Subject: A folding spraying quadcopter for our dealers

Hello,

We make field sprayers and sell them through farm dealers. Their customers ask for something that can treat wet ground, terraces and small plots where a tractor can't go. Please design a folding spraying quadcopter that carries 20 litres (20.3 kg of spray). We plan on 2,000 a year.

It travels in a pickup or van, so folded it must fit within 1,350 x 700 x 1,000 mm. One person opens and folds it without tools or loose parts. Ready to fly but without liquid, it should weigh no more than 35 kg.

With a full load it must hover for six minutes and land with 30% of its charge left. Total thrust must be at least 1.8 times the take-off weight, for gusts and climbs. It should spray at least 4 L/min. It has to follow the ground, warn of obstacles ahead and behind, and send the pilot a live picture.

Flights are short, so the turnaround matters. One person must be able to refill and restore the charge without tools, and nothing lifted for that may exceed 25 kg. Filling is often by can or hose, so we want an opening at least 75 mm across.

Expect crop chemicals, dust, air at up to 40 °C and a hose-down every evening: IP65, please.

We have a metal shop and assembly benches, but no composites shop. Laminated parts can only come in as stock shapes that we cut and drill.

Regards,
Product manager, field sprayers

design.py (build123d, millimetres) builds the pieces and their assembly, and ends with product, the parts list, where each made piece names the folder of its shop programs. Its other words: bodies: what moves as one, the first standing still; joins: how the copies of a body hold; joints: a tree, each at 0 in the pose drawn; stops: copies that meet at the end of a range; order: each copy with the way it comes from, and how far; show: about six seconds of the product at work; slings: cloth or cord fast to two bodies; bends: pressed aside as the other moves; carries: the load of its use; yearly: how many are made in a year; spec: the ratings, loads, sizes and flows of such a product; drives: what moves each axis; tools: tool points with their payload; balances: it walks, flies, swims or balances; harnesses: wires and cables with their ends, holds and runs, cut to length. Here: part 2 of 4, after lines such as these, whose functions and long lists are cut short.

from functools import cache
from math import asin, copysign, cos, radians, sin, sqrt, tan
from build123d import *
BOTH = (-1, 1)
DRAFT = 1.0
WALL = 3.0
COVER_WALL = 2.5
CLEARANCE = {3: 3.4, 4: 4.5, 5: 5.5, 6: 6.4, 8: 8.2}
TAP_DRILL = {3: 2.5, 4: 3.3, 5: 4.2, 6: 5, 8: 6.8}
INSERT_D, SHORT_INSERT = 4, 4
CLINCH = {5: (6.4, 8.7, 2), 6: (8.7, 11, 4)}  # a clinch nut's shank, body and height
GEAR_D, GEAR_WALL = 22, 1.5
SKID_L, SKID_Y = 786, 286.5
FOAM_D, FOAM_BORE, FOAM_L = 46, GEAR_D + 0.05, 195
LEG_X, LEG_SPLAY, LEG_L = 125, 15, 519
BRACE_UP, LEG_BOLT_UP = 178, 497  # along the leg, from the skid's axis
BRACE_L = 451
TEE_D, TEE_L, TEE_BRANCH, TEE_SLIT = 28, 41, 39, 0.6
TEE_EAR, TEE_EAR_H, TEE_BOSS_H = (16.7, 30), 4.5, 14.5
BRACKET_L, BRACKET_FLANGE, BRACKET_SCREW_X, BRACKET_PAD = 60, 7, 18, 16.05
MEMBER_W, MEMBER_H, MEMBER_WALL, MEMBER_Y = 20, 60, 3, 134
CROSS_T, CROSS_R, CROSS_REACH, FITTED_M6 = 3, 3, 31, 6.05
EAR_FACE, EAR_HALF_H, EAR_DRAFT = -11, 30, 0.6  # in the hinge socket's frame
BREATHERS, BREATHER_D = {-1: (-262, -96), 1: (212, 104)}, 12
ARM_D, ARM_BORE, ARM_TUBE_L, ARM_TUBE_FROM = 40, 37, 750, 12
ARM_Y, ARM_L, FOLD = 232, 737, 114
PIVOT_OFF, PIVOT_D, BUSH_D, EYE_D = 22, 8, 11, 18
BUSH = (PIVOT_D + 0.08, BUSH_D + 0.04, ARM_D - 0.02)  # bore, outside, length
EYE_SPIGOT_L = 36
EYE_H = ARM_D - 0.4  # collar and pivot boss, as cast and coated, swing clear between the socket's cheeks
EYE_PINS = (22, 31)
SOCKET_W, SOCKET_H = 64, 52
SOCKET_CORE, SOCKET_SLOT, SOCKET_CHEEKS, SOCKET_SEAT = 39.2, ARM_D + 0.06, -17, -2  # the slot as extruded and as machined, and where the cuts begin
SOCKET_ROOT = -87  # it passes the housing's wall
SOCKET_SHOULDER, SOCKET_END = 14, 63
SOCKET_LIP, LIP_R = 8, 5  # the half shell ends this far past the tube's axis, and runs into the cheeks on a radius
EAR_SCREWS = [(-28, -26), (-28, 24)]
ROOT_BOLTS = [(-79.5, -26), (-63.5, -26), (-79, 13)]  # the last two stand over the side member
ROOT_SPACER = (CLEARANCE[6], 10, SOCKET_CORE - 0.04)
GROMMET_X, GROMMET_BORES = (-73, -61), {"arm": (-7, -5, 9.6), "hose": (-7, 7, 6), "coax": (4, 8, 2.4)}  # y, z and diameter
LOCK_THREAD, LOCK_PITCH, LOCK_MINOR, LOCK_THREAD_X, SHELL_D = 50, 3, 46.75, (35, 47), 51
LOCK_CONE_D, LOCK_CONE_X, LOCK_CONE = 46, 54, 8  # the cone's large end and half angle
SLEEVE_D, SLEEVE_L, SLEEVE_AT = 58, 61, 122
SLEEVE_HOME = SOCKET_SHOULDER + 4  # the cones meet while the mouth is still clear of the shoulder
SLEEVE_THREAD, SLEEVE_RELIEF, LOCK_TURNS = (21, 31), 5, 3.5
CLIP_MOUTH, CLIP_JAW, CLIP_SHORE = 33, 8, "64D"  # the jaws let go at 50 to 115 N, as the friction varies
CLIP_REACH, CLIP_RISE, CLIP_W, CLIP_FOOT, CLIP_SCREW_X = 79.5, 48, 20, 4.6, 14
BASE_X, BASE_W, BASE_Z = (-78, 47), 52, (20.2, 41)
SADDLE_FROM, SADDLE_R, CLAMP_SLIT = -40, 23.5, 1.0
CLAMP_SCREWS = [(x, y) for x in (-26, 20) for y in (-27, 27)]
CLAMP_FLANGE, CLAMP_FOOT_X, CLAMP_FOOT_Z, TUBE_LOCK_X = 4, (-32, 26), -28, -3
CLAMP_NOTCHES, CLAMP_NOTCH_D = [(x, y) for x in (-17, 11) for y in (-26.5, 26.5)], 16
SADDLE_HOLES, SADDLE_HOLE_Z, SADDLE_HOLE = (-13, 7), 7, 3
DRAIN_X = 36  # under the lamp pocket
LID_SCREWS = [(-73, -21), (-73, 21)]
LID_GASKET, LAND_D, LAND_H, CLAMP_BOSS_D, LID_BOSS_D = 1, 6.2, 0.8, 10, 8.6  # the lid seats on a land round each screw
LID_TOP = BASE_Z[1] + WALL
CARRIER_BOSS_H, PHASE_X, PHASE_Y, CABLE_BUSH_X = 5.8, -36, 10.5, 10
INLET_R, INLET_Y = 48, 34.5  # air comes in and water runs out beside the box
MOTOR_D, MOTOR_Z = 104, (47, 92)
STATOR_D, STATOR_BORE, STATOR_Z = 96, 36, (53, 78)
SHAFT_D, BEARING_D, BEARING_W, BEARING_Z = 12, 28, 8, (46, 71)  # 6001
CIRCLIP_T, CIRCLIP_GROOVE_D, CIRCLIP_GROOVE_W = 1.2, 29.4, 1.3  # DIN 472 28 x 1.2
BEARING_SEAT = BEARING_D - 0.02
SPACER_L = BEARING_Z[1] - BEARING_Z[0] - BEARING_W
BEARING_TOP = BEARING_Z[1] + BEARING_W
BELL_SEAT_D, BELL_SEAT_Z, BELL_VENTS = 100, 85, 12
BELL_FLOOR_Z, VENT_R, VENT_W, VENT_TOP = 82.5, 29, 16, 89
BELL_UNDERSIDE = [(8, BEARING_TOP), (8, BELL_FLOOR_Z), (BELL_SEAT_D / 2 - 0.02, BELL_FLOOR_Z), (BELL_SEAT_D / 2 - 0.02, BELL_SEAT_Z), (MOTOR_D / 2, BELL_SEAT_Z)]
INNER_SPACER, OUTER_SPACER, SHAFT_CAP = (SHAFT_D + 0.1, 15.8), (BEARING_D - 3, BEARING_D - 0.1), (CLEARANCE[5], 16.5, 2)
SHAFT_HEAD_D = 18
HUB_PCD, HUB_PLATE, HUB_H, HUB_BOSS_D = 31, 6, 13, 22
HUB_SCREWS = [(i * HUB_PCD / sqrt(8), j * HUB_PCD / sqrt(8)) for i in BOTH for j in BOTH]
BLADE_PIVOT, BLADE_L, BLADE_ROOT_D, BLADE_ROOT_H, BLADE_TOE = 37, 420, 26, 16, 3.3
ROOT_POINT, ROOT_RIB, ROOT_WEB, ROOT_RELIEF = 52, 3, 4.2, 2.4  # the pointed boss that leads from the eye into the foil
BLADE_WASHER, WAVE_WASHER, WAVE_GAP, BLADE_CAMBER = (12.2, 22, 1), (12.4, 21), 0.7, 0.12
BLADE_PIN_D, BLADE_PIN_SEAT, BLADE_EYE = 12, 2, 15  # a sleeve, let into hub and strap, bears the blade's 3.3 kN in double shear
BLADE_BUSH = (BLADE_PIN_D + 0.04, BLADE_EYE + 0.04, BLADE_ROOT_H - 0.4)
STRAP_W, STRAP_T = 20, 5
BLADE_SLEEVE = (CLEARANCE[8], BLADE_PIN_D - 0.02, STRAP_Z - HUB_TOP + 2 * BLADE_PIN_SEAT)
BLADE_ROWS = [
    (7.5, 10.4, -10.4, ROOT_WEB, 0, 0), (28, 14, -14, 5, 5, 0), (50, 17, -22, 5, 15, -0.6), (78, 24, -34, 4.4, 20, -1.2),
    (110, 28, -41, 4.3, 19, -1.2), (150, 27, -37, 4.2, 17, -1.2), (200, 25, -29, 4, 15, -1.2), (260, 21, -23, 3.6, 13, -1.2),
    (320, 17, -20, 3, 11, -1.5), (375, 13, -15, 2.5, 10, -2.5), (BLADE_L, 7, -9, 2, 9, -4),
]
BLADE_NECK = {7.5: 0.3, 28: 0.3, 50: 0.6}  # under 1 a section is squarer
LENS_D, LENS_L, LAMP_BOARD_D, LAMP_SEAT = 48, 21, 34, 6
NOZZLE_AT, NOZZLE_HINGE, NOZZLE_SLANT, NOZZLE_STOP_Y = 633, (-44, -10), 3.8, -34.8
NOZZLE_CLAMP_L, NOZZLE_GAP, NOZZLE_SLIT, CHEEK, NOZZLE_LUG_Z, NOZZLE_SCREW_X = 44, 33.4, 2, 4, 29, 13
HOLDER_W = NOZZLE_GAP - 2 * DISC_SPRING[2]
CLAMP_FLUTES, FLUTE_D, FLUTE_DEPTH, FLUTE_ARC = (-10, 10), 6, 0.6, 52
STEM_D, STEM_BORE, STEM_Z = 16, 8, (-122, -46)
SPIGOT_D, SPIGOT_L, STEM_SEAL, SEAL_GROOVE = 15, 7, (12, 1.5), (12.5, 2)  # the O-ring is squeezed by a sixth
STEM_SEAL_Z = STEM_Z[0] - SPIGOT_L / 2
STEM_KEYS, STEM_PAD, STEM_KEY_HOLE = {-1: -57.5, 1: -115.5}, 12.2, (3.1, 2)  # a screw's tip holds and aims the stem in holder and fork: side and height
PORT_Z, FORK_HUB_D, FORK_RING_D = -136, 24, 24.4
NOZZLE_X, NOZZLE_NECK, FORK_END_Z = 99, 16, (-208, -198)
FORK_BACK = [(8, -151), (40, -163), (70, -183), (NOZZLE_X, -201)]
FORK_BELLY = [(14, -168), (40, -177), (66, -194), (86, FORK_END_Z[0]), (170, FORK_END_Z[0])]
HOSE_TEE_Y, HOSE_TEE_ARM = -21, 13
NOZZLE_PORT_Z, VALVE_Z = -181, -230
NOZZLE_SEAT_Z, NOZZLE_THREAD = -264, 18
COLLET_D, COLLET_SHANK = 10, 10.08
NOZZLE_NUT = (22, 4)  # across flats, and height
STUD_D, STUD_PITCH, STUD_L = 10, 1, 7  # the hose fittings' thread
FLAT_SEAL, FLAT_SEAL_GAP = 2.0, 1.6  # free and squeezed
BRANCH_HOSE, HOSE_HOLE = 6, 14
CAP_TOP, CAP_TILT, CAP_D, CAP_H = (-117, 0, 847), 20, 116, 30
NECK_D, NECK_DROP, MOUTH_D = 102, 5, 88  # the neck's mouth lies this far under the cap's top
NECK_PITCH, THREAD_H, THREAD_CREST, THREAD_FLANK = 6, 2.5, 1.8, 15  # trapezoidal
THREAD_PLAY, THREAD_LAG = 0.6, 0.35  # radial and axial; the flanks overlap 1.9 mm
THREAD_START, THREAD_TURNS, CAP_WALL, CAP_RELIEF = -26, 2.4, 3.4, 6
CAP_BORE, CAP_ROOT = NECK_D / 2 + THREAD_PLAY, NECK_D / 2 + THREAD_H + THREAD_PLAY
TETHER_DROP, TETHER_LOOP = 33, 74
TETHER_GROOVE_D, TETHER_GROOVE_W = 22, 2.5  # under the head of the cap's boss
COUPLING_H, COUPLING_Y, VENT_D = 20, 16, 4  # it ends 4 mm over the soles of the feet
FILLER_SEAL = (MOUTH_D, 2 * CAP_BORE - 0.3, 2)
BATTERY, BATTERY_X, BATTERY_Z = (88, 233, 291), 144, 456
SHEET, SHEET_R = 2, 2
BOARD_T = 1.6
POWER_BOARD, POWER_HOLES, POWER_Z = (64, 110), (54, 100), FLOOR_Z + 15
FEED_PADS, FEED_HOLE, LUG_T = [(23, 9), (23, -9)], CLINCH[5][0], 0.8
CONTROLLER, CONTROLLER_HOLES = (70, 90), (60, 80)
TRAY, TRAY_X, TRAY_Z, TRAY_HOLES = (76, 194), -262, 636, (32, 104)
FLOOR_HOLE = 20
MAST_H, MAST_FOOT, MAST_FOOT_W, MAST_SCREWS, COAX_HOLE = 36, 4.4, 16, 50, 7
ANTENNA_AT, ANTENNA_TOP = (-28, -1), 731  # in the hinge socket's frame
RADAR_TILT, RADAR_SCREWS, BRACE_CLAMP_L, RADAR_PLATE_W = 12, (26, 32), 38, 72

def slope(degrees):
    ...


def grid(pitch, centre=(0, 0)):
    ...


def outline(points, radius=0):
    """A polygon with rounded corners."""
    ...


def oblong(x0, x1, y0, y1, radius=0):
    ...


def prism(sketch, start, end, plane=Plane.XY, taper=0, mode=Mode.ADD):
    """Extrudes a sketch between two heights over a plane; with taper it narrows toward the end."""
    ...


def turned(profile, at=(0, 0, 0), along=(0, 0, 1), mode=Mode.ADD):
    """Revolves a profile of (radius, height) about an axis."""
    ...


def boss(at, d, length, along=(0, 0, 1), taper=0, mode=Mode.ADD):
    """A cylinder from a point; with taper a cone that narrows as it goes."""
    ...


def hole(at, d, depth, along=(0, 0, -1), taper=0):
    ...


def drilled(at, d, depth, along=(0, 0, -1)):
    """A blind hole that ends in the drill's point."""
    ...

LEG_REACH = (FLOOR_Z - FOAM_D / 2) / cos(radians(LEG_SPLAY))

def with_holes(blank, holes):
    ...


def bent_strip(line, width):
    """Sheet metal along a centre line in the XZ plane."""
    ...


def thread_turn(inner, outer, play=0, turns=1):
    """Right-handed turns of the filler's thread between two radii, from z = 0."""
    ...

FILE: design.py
def filler_cap_moulding():
    r = CAP_D / 2
    steps = [(r - back + out, z) for back, z in ((1.7, -10), (1.2, -17), (0.7, -24)) for out in (0, 0.4)]
    with BuildPart() as part:
        turned([(0, 7), (13, 7), (13.3, 0), (r - 4, 0), (r - 1.8, -2), *steps, (r - 0.2, -CAP_H),
                (CAP_ROOT, -CAP_H), (CAP_BORE - 0.1, 4 - CAP_H), (CAP_BORE - 0.35, -CAP_WALL), (8.7, -CAP_WALL), (8.4, 4.5), (0, 4.5)])
        for turn in (0, 120, 240):
            field = outline([(20, -13), (38, -30), (48, -12), (48, 12), (38, 30), (20, 13)], 4)
            prism(Rot(0, 0, turn) * field, 0.1, -0.8, taper=10, mode=Mode.SUBTRACT)
        hole((0, 0, 7), VENT_D, 3)
    return part.part


def make_filler_cap():
    """The seal is pressed in behind the thread's run-out groove; the tether's ring is stretched over the boss and turns under its head."""
    groove = thread_turn(CAP_BORE - 1, CAP_ROOT - 0.05, THREAD_LAG)  # chased on the lathe
    with BuildPart() as part:
        add(filler_cap_moulding())
        hole((0, 0, -CAP_WALL - FILLER_SEAL[2]), 2 * CAP_BORE, CAP_H)
        hole((0, 0, -CAP_WALL - FILLER_SEAL[2]), 2 * CAP_ROOT, CAP_RELIEF)
        add(ring(TETHER_GROOVE_D, CAP_D, TETHER_GROOVE_W), mode=Mode.SUBTRACT)
        for turn in range(-1, 3):
            add(Pos(0, 0, THREAD_START + THREAD_LAG + (turn + 0.05) * NECK_PITCH) * Rot(0, 0, 18) * groove, mode=Mode.SUBTRACT)
    return part.part


def make_cap_tether():
    """A ring on the cap's boss and a ring round the neck, joined by a loop."""
    with BuildPart() as part:
        add(ring(TETHER_GROOVE_D + 0.6, 36, 2))
        add(Pos(0, 0, -TETHER_DROP) * ring(NECK_D + 0.6, CAP_D, 2))
        prism(oblong(-TETHER_LOOP, -15, -6, 6), 0, 2)
        prism(oblong(-TETHER_LOOP, -NECK_D / 2 - 1, -6, 6), -TETHER_DROP, 2 - TETHER_DROP)
        revolve(Plane.YZ.offset(-TETHER_LOOP) * oblong(-6, 6, 0, 2), Axis((-TETHER_LOOP, 0, 1 - TETHER_DROP / 2), (0, -1, 0)), 180)
    return part.part


def ring(bore, outside, height):
    with BuildPart() as part:
        turned([(bore / 2, 0), (outside / 2, 0), (outside / 2, height), (bore / 2, height)])
    return part.part


def make_filler_seal():
    return ring(*FILLER_SEAL)


# ---------------------------------------------------------------- landing gear

SKID_HOLES = [(SKID_L / 2 - 3 + s * LEG_X, (0, 1, 0), CLEARANCE[3]) for s in BOTH]
LEG_HOLES = [(BRACE_UP - GEAR_D / 2, (1, 0, 0), CLEARANCE[3]), (LEG_BOLT_UP - GEAR_D / 2, (0, 1, 0), 4.2)]


def gear_tube(length, cross_holes=()):
    with BuildPart() as part:
        boss((0, 0, 0), GEAR_D, length)
        hole((0, 0, length), GEAR_D - 2 * GEAR_WALL, length)
        for z, along, d in cross_holes:
            hole(Vector(0, 0, z) - Vector(along) * GEAR_D, d, 2 * GEAR_D, along)
    return part.part


def make_skid():
    return gear_tube(SKID_L - 6, SKID_HOLES)


def make_leg():
    return gear_tube(LEG_L, LEG_HOLES)


def make_cross_brace():
    return gear_tube(BRACE_L)


def make_skid_sleeve():
    return ring(FOAM_BORE, FOAM_D, FOAM_L)


def tee_half(skew):
    """Two halves clamp a tube along x and a branch that leaves it along y, turned by skew."""
    r, half, turn = TEE_D / 2, TEE_L / 2, Rot(0, 0, skew)
    branch = Plane(turn).y_dir
    mouth = [(x, TEE_BRANCH / branch.Y + x * slope(skew)) for x in (30, -30)]
    with BuildPart() as part:
        boss((-half - 1, 0, 0), TEE_D, TEE_L + 2, (1, 0, 0))
        boss((0, 0, 0), TEE_D - 0.4, TEE_BRANCH + 1, branch)
        prism(outline([(-half, r + 2), (-half, -r - 2), (half, -r - 2), (half, r + 2), *mouth]), TEE_SLIT / 2, r + 1, taper=DRAFT, mode=Mode.INTERSECT)
        prism(turn * oblong(-half, half, TEE_EAR[1] - 5.5, TEE_EAR[1] + 5.5, 4), TEE_SLIT / 2, TEE_EAR_H, taper=DRAFT)
        boss((0, 0, 8), 8.5, TEE_BOSS_H - 8, taper=2)
        hole((-half - 1, 0, 0), GEAR_D, TEE_L + 2, (1, 0, 0))
        hole((0, 0, 0), GEAR_D + 0.02, TEE_BRANCH + 1, branch)
        for x, y in [(0, 0), (-TEE_EAR[0], TEE_EAR[1]), TEE_EAR]:
            hole((turn * Pos(x, y, TEE_BOSS_H)).position, CLEARANCE[3], TEE_BOSS_H)
    return part.part


def make_skid_tee_half():
    return tee_half(0)


def make_left_brace_tee():
    return tee_half(-LEG_SPLAY)


def make_right_brace_tee():
    return tee_half(LEG_SPLAY)


BRACKET_SEAT = Plane(Rot(-LEG_SPLAY, 0, 0))  # the housing's floor, in the bracket's frame
BRACKET_SCREW_Y = MEMBER_Y - SKID_Y + LEG_REACH * sin(radians(LEG_SPLAY))
LEG_TOP = LEG_L + GEAR_D / 2 - LEG_REACH


def leg_bracket_casting():
    with BuildPart() as part:
        prism(oblong(-25, 25, -21, 17.5, 8), 10, -20, taper=2)
        split(bisect_by=BRACKET_SEAT.offset(-BRACKET_FLANGE))
        boss((0, 0, 10), 31, BRACKET_L + 10, (0, 0, -1), DRAFT)
        for s in BOTH:
            prism(oblong(-5, 5, s * 9, s * 16.7), 10, -BRACKET_L, taper=0.7)
        split(bisect_by=BRACKET_SEAT, keep=Keep.BOTTOM)
        hole((0, 0, -BRACKET_L), 21.2, BRACKET_L + 10, (0, 0, 1), 1.2)
    return part.part


def make_leg_bracket():
    with BuildPart() as part:
        add(leg_bracket_casting())
        drilled((0, 0, -BRACKET_L), GEAR_D + 0.1, BRACKET_L + LEG_TOP, (0, 0, 1))
        hole((0, 20, LEG_BOLT_UP - LEG_REACH), 4.2, 40, (0, -1, 0))
        for s in BOTH:
            hole(BRACKET_SEAT.from_local_coords((s * BRACKET_SCREW_X, BRACKET_SCREW_Y)), CLEARANCE[6], BRACKET_FLANGE, -BRACKET_SEAT.z_dir)
    return part.part


def brace_clamp_section():
    with BuildSketch() as section:
        Rectangle(RADAR_SCREWS[1] + 10, 28)
        fillet(section.vertices(), 2)
        Circle(GEAR_D / 2, mode=Mode.SUBTRACT)
        split(bisect_by=Plane.XZ.offset(-0.4), keep=Keep.BOTTOM)
    return section.sketch


def make_brace_clamp():
    with BuildPart() as part:
        prism(brace_clamp_section(), -BRACE_CLAMP_L / 2, BRACE_CLAMP_L / 2)
        for z, x in grid(RADAR_SCREWS):
            hole((x, 14, z), CLEARANCE[4], 14, (0, -1, 0))
    return part.part


RADAR_FACE = Pos(14 + SHEET / 2, 0, 26) * Rot(0, -RADAR_TILT, 0)  # the leaning part of a radar plate
RADAR_HOLES = [(s * 28, 30) for s in BOTH]
SHELF_Z, SHELF_HOLES = -30, [(-22, s * 28) for s in BOTH]


def radar_plate(shelf):
    """The origin lies on the brace; x is the way the radar looks."""
    x = 14 + SHEET / 2
    foot = [(-30, SHELF_Z), (x, SHELF_Z)] if shelf else [(x, -25)]
    top = (RADAR_FACE * Pos(0, 0, 44)).position
    with BuildPart() as part:
        bent_strip([*foot, (x, RADAR_FACE.position.Z), (top.X, top.Z)], RADAR_PLATE_W)
        for y, z in grid(RADAR_SCREWS):
            hole((x + SHEET, y, z), CLEARANCE[4], 2 * SHEET, (-1, 0, 0))
        for y, z in RADAR_HOLES:
            hole((RADAR_FACE * Pos(SHEET, y, z)).position, CLEARANCE[3], 2 * SHEET, -Plane(RADAR_FACE).x_dir)
        for x, y in SHELF_HOLES if shelf else []:
            hole((x, y, SHELF_Z + SHEET), CLEARANCE[3], 2 * SHEET)
    return part.part


def make_front_radar_plate():
    return radar_plate(True)


def make_rear_radar_plate():
    return radar_plate(False)


# ---------------------------------------------------------------- arms


def hinge_socket_section():
    """A U that opens toward the side to which the arm folds."""
    with BuildSketch() as section:
        RectangleRounded(SOCKET_W, SOCKET_H, 1.5)
        Circle(SOCKET_CORE / 2, mode=Mode.SUBTRACT)
        Rectangle(SOCKET_W, SOCKET_CORE, align=(Align.MIN, Align.CENTER), mode=Mode.SUBTRACT)
    return section.sketch


def on_cone(x):
    """The radius of the lock's cone at a place along the socket."""
    return LOCK_CONE_D / 2 - (x - LOCK_CONE_X) * slope(LOCK_CONE)


def shell_profile():
    """From the end: cone, thread, and a plain root without a relief groove."""
    crest, root, (start, end) = LOCK_THREAD / 2, SHELL_D / 2, LOCK_THREAD_X
    return [
        (on_cone(SOCKET_END), SOCKET_END), (LOCK_CONE_D / 2, LOCK_CONE_X), (LOCK_CONE_D / 2, end + 2), (crest, end), (crest, start - 6), (root, start - 9),
        (root, SOCKET_SHOULDER + 3), (root + 0.6, SOCKET_SHOULDER + 1.2), (root + 2.5, SOCKET_SHOULDER)]


def make_hinge_socket():
    top, beyond = SOCKET_H / 2, SOCKET_END + 20
    with BuildPart() as part:
        prism(hinge_socket_section(), SOCKET_ROOT, SOCKET_END, Plane.YZ)
        turned([*shell_profile(), (50, SOCKET_SHOULDER), (50, SOCKET_END)], along=(1, 0, 0), mode=Mode.SUBTRACT)
        hole((SOCKET_SEAT, 0, 0), SOCKET_SLOT, beyond, (1, 0, 0))
        prism(oblong(SOCKET_CHEEKS, beyond, -SOCKET_SLOT / 2, SOCKET_SLOT / 2, 6), 0, -SOCKET_W, Plane.XZ, mode=Mode.SUBTRACT)
        prism(oblong(SOCKET_SHOULDER, beyond, SOCKET_LIP, SOCKET_W, LIP_R), -SOCKET_H, SOCKET_H, mode=Mode.SUBTRACT)
        hole((0, PIVOT_OFF, top), PIVOT_D + 0.05, SOCKET_H)
        hole((*ANTENNA_AT, top), COAX_HOLE, SOCKET_H)
        for x, y in ROOT_BOLTS:
            hole((x, y, top), FITTED_M6, SOCKET_H)
        for x, y in EAR_SCREWS:
            for s in BOTH:  # it serves either hand
                hole((x, y, s * top), 4, 9, (0, 0, -s))
                drilled((x, y, s * top), TAP_DRILL[4], 12, (0, 0, -s))
    return part.part


def make_root_spacer():
    return ring(*ROOT_SPACER)


def make_wall_grommet():
    """A cup that closes the socket's slot where it passes the housing's wall; z runs along the socket."""
    r, length = SOCKET_CORE / 2 + 0.4, GROMMET_X[1] - GROMMET_X[0]
    with BuildSketch() as section:
        Circle(r)
        add(oblong(0, SOCKET_W / 2, -r, r))
    with BuildSketch() as hollow:
        add(section.sketch)
        offset(amount=-COVER_WALL)
    with BuildPart() as part:
        prism(section.sketch, 0, length, taper=0.6)
        prism(hollow.sketch, 0, length - WALL, taper=DRAFT, mode=Mode.SUBTRACT)
        for y, z, d in GROMMET_BORES.values():
            hole((y, z, length), d, WALL)
    return part.part


def arm_eye_casting():
    end = ARM_TUBE_FROM + EYE_SPIGOT_L
    spigot = ARM_BORE / 2 - 0.1
    with BuildPart() as part:
        turned([(0, -1), (EYE_H / 2, -1), (EYE_H / 2, ARM_TUBE_FROM), (spigot, ARM_TUBE_FROM), (spigot, end - 1), (spigot - 0.6, end), (0, end)], along=(1, 0, 0))
        prism(outline([(-2, -21), (1.6, -21), (1, 0), (1.6, 21), (-2, 21)]), -30, 30, Plane.XZ, mode=Mode.SUBTRACT)
        for s in BOTH:
            boss((0, PIVOT_OFF, 0), EYE_D + 0.8, EYE_H / 2, (0, 0, s), 1.2)
            prism(outline([(1.5, 7), (9, 7), (9, PIVOT_OFF), (-6, PIVOT_OFF - 5)]), 0, s * 17, taper=1.2)
            hole((0, PIVOT_OFF, 0), BUSH_D - 2, ARM_D / 2, (0, 0, s), -1.5)
        hole((end, 0, 0), 31, end + 10, (-1, 0, 0), 1.3)
        land = PIVOT_OFF + EYE_D / 2  # for the gate
        prism(outline([(land, 0), (land - 0.5, 21), (land + 3, 21), (land + 3, -21), (land - 0.5, -21)]), -EYE_D, EYE_D, Plane.YZ, mode=Mode.SUBTRACT)
    return part.part


def make_arm_eye():
    with BuildPart() as part:
        add(arm_eye_casting())
        hole((0, PIVOT_OFF, ARM_D / 2), BUSH_D, ARM_D)
        for x in EYE_PINS:
            hole((x, 0, 0), 4, ARM_D, (0, -1, 0))
    return part.part


def plain_bush(bore, outside, length):
    """About its middle, with a lead-in at the upper end."""
    r, half = outside / 2, length / 2
    with BuildPart() as part:
        turned([(bore / 2, -half), (r, -half), (r, half - 0.4), (r - 0.4, half), (bore / 2, half)])
    return part.part


def make_pivot_bush():
    return plain_bush(*BUSH)


def lock_sleeve_moulding():
    """Its cone closes the half shell, and draws its nose against the tube on the open side."""
    r, guide = SLEEVE_D / 2 - 1, ARM_D / 2 + 0.15
    skirt, core, cone = SHELL_D / 2 + 0.4, LOCK_MINOR / 2, (LOCK_CONE_X - 1, SOCKET_END + 3)
    with BuildPart() as part:
        turned([
            (skirt + 0.2, 0), (r + 0.5, 0), (r - 0.4, 48), (guide + 3, SLEEVE_L), (guide, SLEEVE_L), (guide + 0.06, 55),
            *((on_cone(x), x - SLEEVE_HOME) for x in cone[::-1]), (core - 0.1, SLEEVE_THREAD[0]), (skirt, SLEEVE_THREAD[0] - 2.5)])
        for turn in range(0, 360, 18):
            boss((Rot(0, 0, turn) * Pos(r + 0.1, 0)).position, 3, 44, taper=DRAFT)
    return part.part


def make_lock_sleeve():
    with BuildPart() as part:
        add(lock_sleeve_moulding())
        hole((0, 0, SLEEVE_THREAD[1]), LOCK_THREAD, SLEEVE_THREAD[1])
        hole((0, 0, SLEEVE_THREAD[1]), LOCK_THREAD + 0.2, SLEEVE_RELIEF, (0, 0, 1))
    return part.part


def make_stowage_clip():
    """A sprung jaw on a strut; the origin lies on the stowed tube's axis, and y points away from the housing."""
    lip = [(0, CLIP_MOUTH / 2), (12.5, CLIP_MOUTH / 2), (32, 31)]
    foot = CLIP_FOOT - CLIP_REACH
    strut = [(foot - 1, -CLIP_RISE - 13), (-42, -CLIP_RISE + 2), (-13, -18), (-22, 3), (foot - 1, -CLIP_RISE + 13)]
    pocket = [(foot, -CLIP_RISE - 9.4), (-43.6, -CLIP_RISE + 4.6), (-21.5, -20), (-28.5, -5.7), (foot, -CLIP_RISE + 10)]
    with BuildPart() as part:
        for s in BOTH:
            boss((0, 0, 0), ARM_D + 2 * CLIP_JAW, CLIP_W / 2, (s, 0, 0), 0.6)
            prism(outline(strut), 0, s * CLIP_W / 2, Plane.YZ, DRAFT)
            prism(outline(pocket, 1.5), s * CLIP_W / 2, s * 1.3, Plane.YZ, DRAFT, Mode.SUBTRACT)
            hole((0, 0, 0), ARM_D, CLIP_W / 2, (s, 0, 0), -0.6)
            prism(outline([*lip, *((y, -z) for y, z in lip[::-1])]), s * CLIP_W / 2, 0, Plane.YZ, 0.6, Mode.SUBTRACT)
            prism(oblong(-CLIP_REACH - 1, foot, -CLIP_RISE - 15, -CLIP_RISE + 15), 0, s * (CLIP_SCREW_X + 5.5), Plane.YZ, 0.6)
        split(bisect_by=Plane.XZ.offset(CLIP_REACH), keep=Keep.BOTTOM)
        for s in BOTH:
            hole((s * CLIP_SCREW_X, foot, -CLIP_RISE), CLEARANCE[3], CLIP_FOOT, (0, -1, 0))
    return part.part


# ---------------------------------------------------------------- propulsion


def motor_base_casting():
    """A box for the speed controller, on a saddle."""
    (x0, x1), half, floor, top = BASE_X, BASE_W / 2, BASE_Z[0], BASE_Z[1] - LAND_H
    with BuildPart() as part:
        prism(oblong(x0, x1, -half, half, 3), top, floor, taper=DRAFT)
        prism(oblong(SADDLE_FROM, x1 - 0.5, -SADDLE_R - 0.5, SADDLE_R + 0.5, 1), floor, CLAMP_SLIT / 2, taper=DRAFT)
        with BuildPart(mode=Mode.SUBTRACT):
            prism(oblong(SADDLE_FROM + 3, x1 - 4, -21, 21, 1), floor + 3, 15, taper=3)
            hole((x0, 0, 0), ARM_D + 5, x1 - x0, (1, 0, 0))
            prism(oblong(x0 + 2.5, x1 - 2.5, 2.5 - half, half - 2.5, 2), top, floor + 2.8, taper=2)
        for x, y in CLAMP_SCREWS:
            boss((x, y, top), CLAMP_BOSS_D, top - CLAMP_SLIT / 2, (0, 0, -1), DRAFT)
            with BuildPart():  # inside the box its draft runs the other way
                boss((x, y, top), CLAMP_BOSS_D + 0.2, top - floor + 6, (0, 0, -1), -DRAFT)
                prism(oblong(x0, x1, -SADDLE_R - 0.4, SADDLE_R + 0.4), top, floor - 6, taper=DRAFT, mode=Mode.INTERSECT)
        for x, y in LID_SCREWS:
            boss((x, y, top), LID_BOSS_D, top - floor - 1, (0, 0, -1), -DRAFT)
            hole((x, y, floor), 6, 5.4, (0, 0, 1), 3)
        for x, y in CLAMP_SCREWS + LID_SCREWS:
            boss((x, y, top), LAND_D, LAND_H, taper=5)
        prism(oblong(24, x1 - 4.5, -12, 12, 2), floor + 3, 10, taper=2, mode=Mode.SUBTRACT)  # the leads rise here
        hole((x0, 0, 0), ARM_D, x1 - x0, (1, 0, 0))
    return part.part


def make_motor_base():
    with BuildPart() as part:
        add(motor_base_casting())
        for x, y in CLAMP_SCREWS:
            hole((x, y, BASE_Z[1]), CLEARANCE[4], BASE_Z[1])
        for x, y in LID_SCREWS:
            hole((x, y, BASE_Z[1]), 4, 10)
            drilled((x, y, BASE_Z[1]), TAP_DRILL[4], 14)
        for x in SADDLE_HOLES:
            hole((x, BASE_W / 2, SADDLE_HOLE_Z), SADDLE_HOLE, BASE_W, (0, -1, 0))
    return part.part


def make_lid_gasket():
    (x0, x1), half = BASE_X, BASE_W / 2
    with BuildPart() as part:
        with BuildSketch():
            add(oblong(x0, x1, -half, half, 3))
            add(oblong(x0 + 3, x1 - 3, 3 - half, half - 3, 2), mode=Mode.SUBTRACT)
            for places, d in ((CLAMP_SCREWS, CLAMP_BOSS_D + 0.4), (LID_SCREWS, LID_BOSS_D + 1.2)):
                with Locations(places):
                    Circle(d / 2)
                    Circle(LAND_D / 2 + 0.2, mode=Mode.SUBTRACT)
        extrude(amount=LID_GASKET)
    return part.part


def motor_clamp_section():
    with BuildSketch() as section:
        Circle(SADDLE_R)
        Rectangle(63, 2 * CLAMP_FLANGE)
        add(oblong(-8, 8, CLAMP_FOOT_Z, 0))
        add(oblong(-20, 20, CLAMP_FOOT_Z, CLAMP_FOOT_Z + 3, 1))
        Circle(ARM_D / 2, mode=Mode.SUBTRACT)
        split(bisect_by=Plane.XZ.offset(CLAMP_SLIT / 2))
    return section.sketch


def make_motor_clamp():
    with BuildPart() as part:
        prism(motor_clamp_section(), SADDLE_FROM, BASE_X[1], Plane.YZ)
        for x0, x1 in ((SADDLE_FROM, CLAMP_FOOT_X[0]), (CLAMP_FOOT_X[1], BASE_X[1])):
            prism(oblong(x0, x1, -30, 30), CLAMP_FOOT_Z, -SADDLE_R - 0.2, mode=Mode.SUBTRACT)
        for x, y in CLAMP_SCREWS:
            hole((x, y, 0), CLEARANCE[4], 12)
        for x, y in CLAMP_NOTCHES:
            hole((x, y, -SADDLE_R - 0.2), CLAMP_NOTCH_D, 5)
        hole((TUBE_LOCK_X, 0, 0), 4, -CLAMP_FOOT_Z)
        hole((DRAIN_X, 0, 0), CLEARANCE[4], -CLAMP_FOOT_Z)
    return part.part


def carrier_plate():
    with BuildPart() as part:
        prism(oblong(*BASE_X, -BASE_W / 2, BASE_W / 2, 3), BASE_Z[1], LID_TOP, taper=3)
        r = MOTOR_D / 2 - 0.5
        turned([(0, BASE_Z[1]), (r, BASE_Z[1]), (r - 0.3, MOTOR_Z[0] - 1), (r - 2, MOTOR_Z[0] - 1), (r - 2.3, LID_TOP), (0, LID_TOP)])
        for x, y in CLAMP_SCREWS:
            boss((x, y, BASE_Z[1]), 10, CARRIER_BOSS_H, taper=3)
        for x, y in LID_SCREWS:
            hole((x, y, LID_TOP), CLEARANCE[4] + 0.3, WALL, taper=3)
        with BuildSketch(mode=Mode.PRIVATE) as inlets:
            Circle(INLET_R)
            Rectangle(MOTOR_D, 2 * INLET_Y, mode=Mode.SUBTRACT)
            Rectangle(4, MOTOR_D, mode=Mode.SUBTRACT)
            fillet(inlets.vertices(), 2)
        prism(inlets.sketch, LID_TOP, BASE_Z[1], taper=3, mode=Mode.SUBTRACT)
        hole((PHASE_X, PHASE_Y, LID_TOP), FLOOR_HOLE, WALL)
    return part.part


def make_stator_carrier():
    """The base's lid, with the tube that holds bearings and stator."""
    top = BEARING_TOP + 2
    with BuildPart() as part:
        add(carrier_plate())
        boss((0, 0, LID_TOP), STATOR_BORE + 4.6, STATOR_Z[0] - LID_TOP, taper=2)
        turned([(0, STATOR_Z[0]), (STATOR_BORE / 2 - 0.02, STATOR_Z[0]), (STATOR_BORE / 2 - 0.02, top - 0.5), (STATOR_BORE / 2 - 0.52, top), (0, top)])
        hole((0, 0, BEARING_Z[0]), CIRCLIP_GROOVE_D, CIRCLIP_GROOVE_W)
        seat = BEARING_SEAT / 2
        turned([(0, BASE_Z[1]), (seat + 0.5, BASE_Z[1]), (seat, BASE_Z[1] + 0.5), (seat, BEARING_TOP), (seat - 1.5, BEARING_TOP), (seat - 1.5, top), (0, top)],
            mode=Mode.SUBTRACT)
        for x, y in CLAMP_SCREWS:
            hole((x, y, BASE_Z[1]), 4, CARRIER_BOSS_H, (0, 0, 1))
    return part.part


def make_rotor_bell():
    """Radial slots in its underside make it a fan, which blows through the slits under the rim."""
    r, top = MOTOR_D / 2, MOTOR_Z[1]
    with BuildPart() as part:
        turned([(SHAFT_D / 2, BEARING_TOP), *BELL_UNDERSIDE, (r, top), (SHAFT_D / 2, top)])
        with BuildSketch(Plane.XY.offset(BELL_FLOOR_Z)):
            with PolarLocations(r, BELL_VENTS):
                SlotCenterToCenter(2 * (r - VENT_R), VENT_W)
        extrude(amount=VENT_TOP - BELL_FLOOR_Z, mode=Mode.SUBTRACT)
        for x, y in HUB_SCREWS:
            hole((x, y, top), 4, top - BELL_FLOOR_Z)
    return part.part


def make_rotor_shaft():
    r, top, foot = SHAFT_D / 2, MOTOR_Z[1], BEARING_Z[0] + 0.3
    with BuildPart() as part:
        turned([(0, foot), (r - 0.5, foot), (r, foot + 0.5), (r, BEARING_TOP + 1), (r + 0.015, BEARING_TOP + 1.5), (r + 0.015, top),
                (SHAFT_HEAD_D / 2 - 0.02, top), (SHAFT_HEAD_D / 2 - 0.02, top + 2.5), (SHAFT_HEAD_D / 2 - 0.52, top + 3), (0, top + 3)])
        hole((0, 0, foot), 5, 10, (0, 0, 1))
        drilled((0, 0, foot), TAP_DRILL[5], 12.7, (0, 0, 1))
    return part.part


def make_outer_spacer():
    return ring(*OUTER_SPACER, SPACER_L)


def make_inner_spacer():
    return ring(*INNER_SPACER, SPACER_L)


def make_shaft_cap():
    return ring(*SHAFT_CAP)


def hub_outline():
    with BuildSketch() as plan:
        SlotCenterToCenter(2 * BLADE_PIVOT, HUB_BOSS_D, rotation=90)
        Circle(HUB_PCD / 2 + 5.5)
        fillet([v for v in plan.vertices() if 1 < abs(v.Y) < BLADE_PIVOT - 1], 6)
    return plan.sketch


def make_hub():
    with BuildPart() as part:
        prism(hub_outline(), 0, HUB_PLATE)
        for s in BOTH:
            boss((0, s * BLADE_PIVOT, HUB_PLATE), HUB_BOSS_D - 1, HUB_H - HUB_PLATE)
            hole((0, s * BLADE_PIVOT, HUB_H), 8, HUB_H)
            hole((0, s * BLADE_PIVOT, HUB_H), BLADE_PIN_D, BLADE_PIN_SEAT)
        hole((0, 0, HUB_PLATE), SHAFT_HEAD_D, HUB_PLATE)
        for x, y in HUB_SCREWS:
            hole((x, y, HUB_PLATE), CLEARANCE[4], HUB_PLATE)
    return part.part


def make_hub_strap():
    with BuildPart() as part:
        with BuildSketch():
            SlotCenterToCenter(2 * BLADE_PIVOT, STRAP_W, rotation=90)
        extrude(amount=STRAP_T)
        for s in BOTH:
            hole((0, s * BLADE_PIVOT, STRAP_T), CLEARANCE[8], STRAP_T)
            hole((0, s * BLADE_PIVOT, BLADE_PIN_SEAT), BLADE_PIN_D, BLADE_PIN_SEAT)
    return part.part


def make_blade_sleeve():
    return plain_bush(*BLADE_SLEEVE)


def make_blade_bush():
    return plain_bush(*BLADE_BUSH)

def blade_section(row, lead):
    """The upper and the lower curve of a cambered section, each from the leading to the trailing edge."""
    x, front, back, thick, pitch, droop = row
    chord, turn = front - back, radians(pitch)
    curves = []
    for s in (1, -1):
        points = []
        for f, full in ((0, 0), (0.03, 0.36), (0.12, 0.76), (0.32, 1), (0.6, 0.8), (0.82, 0.52), (0.95, 0.3), (1, 0)):
            u, v = front - f * chord, s * full ** BLADE_NECK.get(x, 1) * thick / 2 + BLADE_CAMBER * sin(turn) * chord * 4 * f * (1 - f)
            points.append((x, lead * u * cos(turn), u * sin(turn) + v / cos(turn) + droop))
        curves.append(Edge.make_spline([Vector(p) for p in points], parameters=[0, 0.05, 0.14, 0.33, 0.6, 0.81, 0.94, 1]))
    return curves


def blade_foil(lead):
    return Solid.make_loft([Wire(blade_section(row, lead)) for row in BLADE_ROWS])


def blade_root(bore=BLADE_EYE):
    """A solid eye, and a pointed rim on each face that carries its pull into the foil. At 4400 rpm the eye bears 50 MPa."""
    r, half = BLADE_ROOT_D / 2, BLADE_ROOT_H / 2
    flank = asin(r / ROOT_POINT)
    foot = (r - 0.3) * sin(flank), (r - 0.3) * cos(flank)
    with BuildSketch() as rim:
        add(outline([foot, (foot[0], -foot[1]), (ROOT_POINT - 6, -1.3), (ROOT_POINT - 6, 1.3)]))
        field = ROOT_POINT - ROOT_RIB / sin(flank)
        add(outline([(0, field * tan(flank)), (0, -field * tan(flank)), (field, 0)], 0.6), mode=Mode.SUBTRACT)  # cored
    with BuildSketch() as eye:  # thinner toward the tip, where the sleeve doesn't bear
        Circle(r)
        with Locations((-ROOT_RELIEF - 2, 0)):
            Circle(r + 2, mode=Mode.INTERSECT)
    with BuildPart() as root:
        for s in BOTH:
            prism(rim.sketch, 0, s * half, taper=DRAFT)
        side = [(0, half), (r, half), (field, 2.7), (ROOT_POINT - 6, 2.2)]
        prism(outline([*side, *((x, -z) for x, z in side[::-1])]), -r, r, Plane.XZ, mode=Mode.INTERSECT)
        for s in BOTH:
            prism(eye.sketch, 0, s * half, taper=DRAFT)
        hole((0, 0, half), bore, BLADE_ROOT_H)
    return root.part


def blade(lead, bore=BLADE_EYE):
    """x runs from the pivot to the tip; the leading edge lies on the side of y that lead names."""
    with BuildPart() as part:
        add([blade_foil(lead), blade_root(bore)])
    return part.part


def make_ccw_blade():
    return blade(1)


def make_cw_blade():
    return blade(-1)


def make_lamp_lens():
    """A fluted dome whose spigot is bonded into the end of the saddle."""
    r = LENS_D / 2
    with BuildPart() as part:
        turned([(17.6, -4), (19.9, -4), (20, 0), (r, 0), (r - 0.1, 2.5), (20, 3), (18.4, 13), (13, LENS_L), (0, LENS_L + 1),
                (0, LENS_L - 1.5), (11.8, LENS_L - 2.4), (15.2, 12.4), (15.6, LAMP_SEAT), (17.2, LAMP_SEAT)])
        for turn in range(0, 360, 36):
            boss((Rot(0, 0, turn) * Pos(19.6, 0, 2)).position, 4, 10, taper=6)
    return part.part


def circuit_board(size, pitch):
    with BuildPart() as part:
        with BuildSketch():
            RectangleRounded(*size, 3)
            with GridLocations(*pitch, 2, 2):
                Circle(1.6, mode=Mode.SUBTRACT)
        extrude(amount=BOARD_T)
    return part.part


def make_power_board():
    return with_holes(circuit_board(POWER_BOARD, POWER_HOLES), [((x, y, 0), (0, 0, 1), FEED_HOLE, BOARD_T) for x, y in FEED_PADS])


def make_flight_controller():
    return circuit_board(CONTROLLER, CONTROLLER_HOLES)


def make_lamp_board():
    with BuildPart() as part:
        boss((0, 0, 0), LAMP_BOARD_D, BOARD_T)
    return part.part


def make_controller_tray():
    with BuildPart() as part:
        with BuildSketch():
            RectangleRounded(*TRAY, 10)
            RectangleRounded(40, 60, 8, mode=Mode.SUBTRACT)
            with Locations(*grid(TRAY_HOLES), *grid(CONTROLLER_HOLES)):
                Circle(CLEARANCE[3] / 2, mode=Mode.SUBTRACT)
        extrude(amount=SHEET)
    return part.part


MAST_SEAT = Plane(Rot(0, EAR_DRAFT, 0))


def mast_moulding():
    """A hollow post; its foot shares the screws of the hinge socket."""
    with BuildPart() as part:
        with BuildSketch() as foot:
            SlotCenterToCenter(MAST_SCREWS, MAST_FOOT_W, rotation=90)
        prism(foot.sketch, -1, MAST_FOOT, taper=2)
        turned([(0, -1), (9, -1), (7.5, MAST_H), (0, MAST_H)])
        split(bisect_by=MAST_SEAT)
        turned([(0, -1), (6, -1), (4.9, MAST_H - 11), (3.4, MAST_H - 9), (3.3, MAST_H), (0, MAST_H)], mode=Mode.SUBTRACT)
        for s in BOTH:
            hole((0, s * MAST_SCREWS / 2, MAST_FOOT), CLEARANCE[4], MAST_FOOT + 1)
    return part.part


def make_antenna_mast():
    return with_holes(mast_moulding(), [((0, 0, MAST_H), (0, 0, -1), 8, 12)])


# ---------------------------------------------------------------- nozzles


def nozzle_clamp_section():
    """A collar with a lug on top and a hinge cheek at its side."""
    with BuildSketch() as section:
        Circle(SADDLE_R)
        add(oblong(-7, 7, 0, NOZZLE_LUG_Z + 5, 1.5))
        add(oblong(NOZZLE_HINGE[0], 0, NOZZLE_HINGE[1] - 3, NOZZLE_HINGE[1] + 4))
        with Locations(NOZZLE_HINGE):
            Circle(6)
        Circle(ARM_D / 2, mode=Mode.SUBTRACT)
    return section.sketch


def flute_path():
    """Up the outer side of the collar, from a run-out under the middle to one past the arc."""
    r, top = SADDLE_R + FLUTE_D / 2 - FLUTE_DEPTH, Rot(-FLUTE_ARC, 0, 0)
    start = Rot(-FLUTE_ARC / 4, 0, 0)
    arc = [(turn * Pos(0, -r)).position for turn in (start, Rot(-FLUTE_ARC / 2, 0, 0), top)]
    ends = [(turn * Pos(0, -r, z)).position for turn, z in ((start, -7), (top, 6))]
    return Wire([Edge.make_line(ends[0], arc[0]), Edge.make_three_point_arc(*arc), Edge.make_line(arc[2], ends[1])])


def make_nozzle_clamp():
    half = NOZZLE_CLAMP_L / 2
    with BuildPart() as part:
        prism(nozzle_clamp_section(), -half, half, Plane.YZ)
        prism(oblong(-60, NOZZLE_STOP_Y, -20, 20), -NOZZLE_GAP / 2, NOZZLE_GAP / 2, Plane.YZ, mode=Mode.SUBTRACT)
        prism(oblong(-NOZZLE_SLIT / 2, NOZZLE_SLIT / 2, 0, 40), -half, half, Plane.YZ, mode=Mode.SUBTRACT)
        hole((0, 0, 0), HOSE_HOLE, 40, (0, -1, 0))
        for x in CLAMP_FLUTES:
            path = Pos(x, 0) * flute_path()
            with BuildSketch(Plane(path @ 0, z_dir=path % 0)):
                Circle(FLUTE_D / 2)
            sweep(path=path, mode=Mode.SUBTRACT)
        hole((half, *NOZZLE_HINGE), 4.1, NOZZLE_CLAMP_L, (-1, 0, 0))
        for s in BOTH:
            hole((s * NOZZLE_SCREW_X, 0, NOZZLE_LUG_Z), CLEARANCE[4], 8, (0, -1, 0))
            hole((s * NOZZLE_SCREW_X, 0, NOZZLE_LUG_Z), 4, 8, (0, 1, 0))
    return part.part


def stem_pad(side, root, end):
    """A rib for the insert of a stem screw."""
    face = STEM_PAD + abs(root - STEM_KEYS[side]) * slope(0.55)
    prism(oblong(-4.5, 4.5, side * 9, side * face), root, end, taper=0.55)


def stem_key(side):
    """Its z points out of the pad."""
    return Pos(0, side * STEM_PAD, STEM_KEYS[side]) * Rot(-90 * side, 0, 0)


def insert_hole(side):
    return stem_key(side).position, (0, -side, 0), INSERT_D, 7


def stem_holder_moulding():
    """Two cheeks on a cup that takes the stem; the hose comes down between them. A shoulder and a horn end the swing."""
    half, floor = HOLDER_W / 2 - 0.1, STEM_Z[1] + 3
    with BuildPart() as part:
        prism(oblong(-half - 0.4, half + 0.4, -12.5, 12.5, 1), floor - 3, 14, taper=0.55)
        prism(outline([(-12, floor - 3), (12, floor - 3), (11.5, -2.25), (8.5, -2.45), (7, 5), (3, 8), (-4, 8), (-4.05, 13), (-9, 13), (-11.2, -12)]), -20, 20,
            Plane.YZ, mode=Mode.INTERSECT)
        prism(oblong(CHEEK - half - 0.2, half - CHEEK + 0.2, -15, 15), 14, -20, taper=0.55, mode=Mode.SUBTRACT)
        prism(oblong(CHEEK - half + 0.3, half - CHEEK - 0.3, -8, 8, 2), -20, floor, taper=DRAFT, mode=Mode.SUBTRACT)
        boss((0, 0, STEM_Z[1]), STEM_D + 5.8, 16, (0, 0, -1), DRAFT)
        stem_pad(-1, STEM_Z[1], STEM_Z[1] - 16)
        hole((0, 0, STEM_Z[1]), STEM_D + 0.06, 16, taper=-0.55)
        hole((0, 0, floor), COLLET_D + 3, 3)
    return part.part


def make_stem_holder():
    return with_holes(stem_holder_moulding(), [((20, 0, 0), (-1, 0, 0), 4.2, 40), insert_hole(-1)])


def make_drop_stem():
    """It carries the liquid; an O-ring on its spigot seals it in the fork."""
    (shoulder, top), r, spigot = STEM_Z, STEM_D / 2, SPIGOT_D / 2 - 0.05
    end, root, half = shoulder - SPIGOT_L, SEAL_GROOVE[0] / 2, SEAL_GROOVE[1] / 2
    groove = [(spigot, STEM_SEAL_Z - half), (root, STEM_SEAL_Z - half), (root, STEM_SEAL_Z + half), (spigot, STEM_SEAL_Z + half)]
    with BuildPart() as part:
        turned([(STEM_BORE / 2, end), (spigot - 0.5, end), (spigot, end + 0.5), *groove, (spigot, shoulder), (r, shoulder), (r, top), (STEM_BORE / 2, top)])
        hole((0, 0, top), STUD_D, STUD_L + 2)
        drilled((0, 0, top), STUD_D - STUD_PITCH, STUD_L + 4)
        for side, z in STEM_KEYS.items():
            hole((0, side * r, z), *STEM_KEY_HOLE, (0, -side, 0))
    return part.part


def fork_arms(inset=0):
    """The two drooping arms; their underside is open."""
    top = [(s * x, z - inset * 1.08) for s in BOTH for x, z in FORK_BACK[::s]]
    with BuildPart() as arms:
        with BuildSketch(Plane.XZ) as side:
            with BuildLine():
                Spline(*top)
                Polyline(top[-1], (top[-1][0], -216), (top[0][0], -216), top[0])
            make_face()
        extrude(side.sketch, 15, both=True)
        prism(oblong(inset - NOZZLE_X, NOZZLE_X - inset, inset - 10.6, 10.6 - inset), -216, -140, taper=DRAFT, mode=Mode.INTERSECT)
    return arms.part


def under_fork():
    with BuildPart() as body:
        line = [(s * x, z) for s in BOTH for x, z in FORK_BELLY[::s]]
        prism(outline([*line, (line[-1][0], -260), (line[0][0], -260)]), -60, 60, Plane.XZ)
    return body.part


def fork_moulding():
    """The hub takes the stem and passes the liquid to the tee."""
    r, mouth = FORK_HUB_D / 2, STEM_Z[0] + 12
    with BuildPart() as part:
        add(fork_arms())
        turned([(0, mouth), (r - 1.2, mouth), (r - 1, STEM_Z[0]), (r, STEM_Z[0] - 2), (r + 0.7, -175), (0, -175)])
        for s in BOTH:
            boss((s * NOZZLE_X, 0, FORK_END_Z[0]), FORK_RING_D, FORK_END_Z[1] - FORK_END_Z[0], taper=DRAFT)
        with BuildPart(mode=Mode.SUBTRACT):
            add(fork_arms(COVER_WALL))
            hole((0, 0, -180), FORK_HUB_D, 40, (0, 0, 1), -DRAFT)
            for s in BOTH:
                hole((s * NOZZLE_X, 0, -217), FORK_RING_D - 0.8, 40, (0, 0, 1), -DRAFT)
        for s in BOTH:
            hole((s * NOZZLE_X, 0, FORK_END_Z[0]), NOZZLE_NECK + 0.3, 30, (0, 0, 1), 0.55)
        stem_pad(1, -175, mouth)
        add(under_fork(), mode=Mode.SUBTRACT)
        hole((0, 0, STEM_Z[0]), STEM_D + 0.06, 12, (0, 0, 1), -0.55)
        hole((0, 0, STEM_Z[0]), SPIGOT_D - 0.2, 21, taper=0.55)
        hole((0, 0, STEM_Z[0]), SPIGOT_D + 0.5, 1, taper=20)
        hole((0, 0, STEM_Z[0] - 24), FORK_HUB_D - 5, 30, taper=-DRAFT)
    return part.part


def make_nozzle_fork():
    rings = [((s * NOZZLE_X, 0, FORK_END_Z[0]), (0, 0, 1), NOZZLE_THREAD, 16) for s in BOTH]
    seat = (0, 0, STEM_Z[0]), (0, 0, -1), SPIGOT_D, SPIGOT_L + 1
    return with_holes(fork_moulding(), [((0, 0, PORT_Z), (0, -1, 0), STUD_D, FORK_HUB_D), seat, insert_hole(1), *rings])


def nozzle_cap_moulding():
    """z = 0 is the top of the tip's flange."""
    r = NOZZLE_THREAD / 2
    with BuildPart() as part:
        turned([(r + 0.6, 11), (r + 4.5, 11), (r + 4.45, 8.5), (r + 3, 7.5), (r + 2.8, -2), (7.6, -9), (5.2, -9), (5.3, -2), (r - 1, -2), (r - 0.85, 9.5)])
        for s in BOTH:
            prism(oblong(-1.3, 1.3, s * (r + 2), s * (r + 5.3)), 11, -2, taper=DRAFT)
    return part.part


def make_nozzle_cap():
    with BuildPart() as part:
        add(nozzle_cap_moulding())
        drilled((0, 0, 11), NOZZLE_THREAD - 1.5, 11)
        hole((0, 0, 11), NOZZLE_THREAD, 8.5)  # tapped
    return part.part


# ---------------------------------------------------------------- bought parts


@cache
def make_screw(standard, d, length):
    """ISO 4762 cap, ISO 7380 button and tapping screws."""
    if standard == "ISO4762":
        r, high = {3: 2.75, 4: 3.5, 5: 4.25, 6: 5, 8: 6.5}[d], d
        head = [(r, 0), (r, 0.9 * high), (r - 0.1 * high, high), (0, high)]
    elif standard == "ISO7380":
        r, high = {3: 2.85, 4: 3.8, 5: 4.75, 8: 7}[d], 0.55 * d
        head = [(r, 0), (r, 0.15 * high), (0.82 * r, 0.6 * high), (0.45 * r, high), (0, high)]
    else:
        r, high = 0.94 * d, 0.8 * d
        head = [(r, 0), (r, 0.58 * high), (0.67 * r, high), (0, high)]
    tip = [(0.1 * d, -length), (d / 2, 0.8 * d - length)] if standard == "TAPPING" else [(0.4 * d, -length), (d / 2, 0.1 * d - length)]
    with BuildPart() as part:
        turned([(0, -length), *tip, (d / 2, 0), *head])
        with BuildSketch(Plane.XY.offset(high)):
            RegularPolygon(0.36 * d, 6)
        extrude(amount=-0.55 * high, mode=Mode.SUBTRACT)
    return part.part


@cache
def make_locknut(d):
    """ISO 10511."""
    flats, hexagon, high = {3: (5.5, 2.4, 4), 4: (7, 3.2, 5), 6: (10, 5.2, 7), 8: (13, 6.8, 9.2)}[d]
    with BuildPart() as part:
        with BuildSketch():
            RegularPolygon(flats / 2, 6, major_radius=False)
        extrude(amount=hexagon)
        boss((0, 0, hexagon), 0.94 * flats, high - hexagon, taper=15)
        hole((0, 0, high), d, high)
    return part.part


def make_insert(length=6):
    with BuildPart() as part:
        turned([(1.5, 0), (INSERT_D / 2, 0), (INSERT_D / 2, -length), (1.5, -length)])
    return part.part


def make_clinch_nut(d):
    shank, body, high = CLINCH[d]
    with BuildPart() as part:
        turned([(d / 2, -0.9), (shank / 2, -0.9), (shank / 2, 0), (body / 2, 0), (body / 2, high), (d / 2, high)])
    return part.part


def make_nozzle_nut():
    with BuildPart() as part:
        with BuildSketch():
            RegularPolygon(NOZZLE_NUT[0] / 2, 6, major_radius=False, rotation=30)
            Circle(NOZZLE_THREAD / 2, mode=Mode.SUBTRACT)
        extrude(amount=NOZZLE_NUT[1])
    return part.part


def make_o_ring(bore, cord):
    with BuildPart() as part:
        Torus((bore + cord) / 2, cord / 2)
    return part.part


def make_circlip():
    r = CIRCLIP_GROOVE_D / 2
    with BuildPart() as part:
        with BuildSketch():
            Circle(r)
            with Locations((0.5, 0)):
                Circle(r - 2.4, mode=Mode.SUBTRACT)
            with PolarLocations(r - 2.5, 2, -25, 100):
                Circle(2.3)
                Circle(1, mode=Mode.SUBTRACT)
            add(oblong(0, r, -3.2, 3.2), mode=Mode.SUBTRACT)
        extrude(amount=-CIRCLIP_T)
    return part.part


def make_cable_bush():
    r, bore = ARM_BORE / 2 + 0.65, GROMMET_BORES["arm"][2] / 2 - 0.3
    with BuildPart() as part:
        turned([(bore, 3), (r - 2.5, 3), (r - 2.5, -5), (r, -5), (r, 2), (r - 1, 7), (bore, 7)])
    return part.part


def make_breather():
    """z = 0 is the underside of the floor; its bead snaps over the top."""
    r = BREATHER_D / 2
    with BuildPart() as part:
        turned([(0, -4), (r + 1.5, -4), (r + 2.5, -3), (r + 2.5, 0), (r, 0), (r, WALL), (r + 0.25, WALL + 0.1), (r - 0.4, WALL + 2), (r - 1.2, WALL + 2), (r - 1.2, -2), (0, -2)])
    return part.part


def make_edge_trim():
    """It sits on a wall that ends at x = 0."""
    half = MEMBER_WALL / 2
    with BuildPart() as part:
        prism(oblong(-2.5, 4, -half - 1, half + 1, 2), -19, 19)
        prism(oblong(0, 4, -half, half), -19, 19, mode=Mode.SUBTRACT)
    return part.part


def make_grommet(d):
    r = d / 2
    with BuildPart() as part:
        turned([(r - 1.6, 1.5), (r, 1.5), (r + 0.9, 0), (r, 0), (r, -WALL), (r + 2.5, -WALL), (r + 2, -WALL - 2), (r - 1.6, -WALL - 2), (r - 2, -WALL / 2)])
    return part.part


def make_pin():
    with BuildPart() as part:
        boss((0, 0, 0), 4, 6)
    return part.part


def make_tube_plug():
    with BuildPart() as part:
        boss((0, 0, 0), GEAR_D - 0.2, 3)
        boss((0, 0, 0), GEAR_D - 2 * GEAR_WALL + 0.2, 12, (0, 0, -1), DRAFT)
    return part.part


def make_arm_tube():
    with BuildPart() as part:
        boss((ARM_TUBE_FROM, 0, 0), ARM_D, ARM_TUBE_L, (1, 0, 0))
        hole((ARM_TUBE_FROM, 0, 0), ARM_BORE, ARM_TUBE_L, (1, 0, 0))
        for x in EYE_PINS:
            hole((x, 0, 0), 4, ARM_D, (0, -1, 0))
        hole((ARM_L + TUBE_LOCK_X, 0, ARM_D), 4.1, 2 * ARM_D)
        hole((NOZZLE_AT, 0, 0), HOSE_HOLE, ARM_D, (0, -1, 0))
    return part.part


def make_stator():
    (z0, z1), r = STATOR_Z, STATOR_D / 2
    with BuildPart() as part:
        with BuildSketch(Plane.XY.offset(z0)):
            Circle(r)
            Circle(STATOR_BORE / 2, mode=Mode.SUBTRACT)
            with PolarLocations(r - 1, 36):
                Rectangle(3, 2, mode=Mode.SUBTRACT)
            with PolarLocations(25.5, 6):
                Circle(4.5, mode=Mode.SUBTRACT)
        extrude(amount=z1 - z0)
        turned([(33, z0), (35, z0 - 3), (r - 5, z0 - 3), (r - 3, z0), (r - 3, z1), (r - 5, z1 + 3), (35, z1 + 3), (33, z1)])
    return part.part


def make_magnet_ring():
    r, yoke, gap = MOTOR_D / 2, BELL_SEAT_D / 2, STATOR_D / 2 + 0.5
    with BuildPart() as part:
        turned([(yoke, MOTOR_Z[0]), (r, MOTOR_Z[0]), (r, BELL_SEAT_Z), (yoke, BELL_SEAT_Z), (yoke, STATOR_Z[1]), (gap, STATOR_Z[1]), (gap, STATOR_Z[0]),
            (yoke, STATOR_Z[0])])
    return part.part


def make_speed_controller():
    floor = BASE_Z[0] + 2.8
    with BuildPart() as part:
        prism(oblong(-64, 20, -18, 18, 2), floor, floor + 5)
        prism(oblong(-6, 20, -17, 17, 2), floor, floor + 13.5)
        prism(oblong(-49, -44, -PHASE_Y - 8, -PHASE_Y + 8, 1), floor, floor + 14)
        boss((-57, -16, floor + 10), 12.5, 32, (0, 1, 0))
    return part.part


def make_collet(shank=COLLET_SHANK, length=5):
    """A push-in fitting for 6 mm hose; its shank points to -z."""
    with BuildPart() as part:
        turned([(2, -length), (shank / 2, -length), (shank / 2, 0), (6, 0), (6, 5), (5, 5), (5, 6), (6, 6), (6, 7.5), (3, 7.5), (3, -3), (2, -3)])
    return part.part


def make_hose_tee():
    """Two outlets along x and a spare port on top; its stub, along +y, screws into the fork and swivels."""
    with BuildPart() as part:
        ports = (1, 0, 0), (-1, 0, 0), (0, 0, 1)
        boss((-HOSE_TEE_ARM, 0, 0), 14, 2 * HOSE_TEE_ARM, ports[0])
        boss((0, 0, 0), 13, HOSE_TEE_ARM)
        boss((0, 0, 0), STUD_D, 16, (0, 1, 0))
        hole((0, 0, 0), 5, 16, (0, 1, 0))
        hole((-HOSE_TEE_ARM, 0, 0), 7, 2 * HOSE_TEE_ARM, ports[0])
        hole((0, 0, 0), 6, HOSE_TEE_ARM, ports[2])
        for along in map(Vector, ports):
            hole(along * HOSE_TEE_ARM, COLLET_D, 5.5, -along)
    return part.part


def make_port_plug():
    with BuildPart() as part:
        turned([(0, -5), (COLLET_SHANK / 2, -5), (COLLET_SHANK / 2, 0), (6.5, 0), (6.5, 5), (3, 5), (3, 3), (0, 3)])
    return part.part


def make_nozzle_body():
    """The neck screws up into the fork's ring, and a locknut sets its heading; the anti-drip valve points along +x."""
    with BuildPart() as part:
        neck, r = NOZZLE_NECK / 2, NOZZLE_THREAD / 2
        turned([(0, NOZZLE_PORT_Z + 8), (neck - 2, NOZZLE_PORT_Z + 8), (neck, NOZZLE_PORT_Z + 6), (neck, FORK_END_Z[1] + 1), (r, FORK_END_Z[1]),
                (r, -246), (12, -248), (12, NOZZLE_SEAT_Z + 12), (r, NOZZLE_SEAT_Z + 12), (r, NOZZLE_SEAT_Z + 5), (7.7, NOZZLE_SEAT_Z + 4),
                (7.7, NOZZLE_SEAT_Z + FLAT_SEAL_GAP), (0, NOZZLE_SEAT_Z + FLAT_SEAL_GAP)])
        turned([(0, 0), (8, 0), (8, 14), (13.5, 15), (13.5, 27), (10, 35), (6, 38), (0, 38)], (0, 0, VALVE_Z), (1, 0, 0))
        for turn in range(0, 360, 60):
            boss((Pos(15, 0, VALVE_Z) * Rot(turn, 0, 0) * Pos(0, 0, 13)).position, 3.5, 12, (1, 0, 0))
        hole((0, 0, NOZZLE_SEAT_Z), 5, NOZZLE_PORT_Z - NOZZLE_SEAT_Z + 2, (0, 0, 1))
        hole((-2, 0, NOZZLE_PORT_Z), COLLET_D, 8, (-1, 0, 0))
    return part.part


def make_nozzle_tip():
    with BuildPart() as part:
        turned([(2.5, 0), (7.5, 0), (7.5, -2), (5, -2), (5, -10), (2.5, -13), (2, -18), (0.6, -18), (0.6, -12), (2.5, -8)])
    return part.part


BATTERY_GRIPS = [Pos(0, 0, -24) * Rot(90 * s, 0, 0) * Pos(0, 0, BATTERY[1] / 2 - 2) for s in BOTH]
BATTERY_CORNERS = grid((BATTERY[0] - 12, BATTERY[1] - 12))
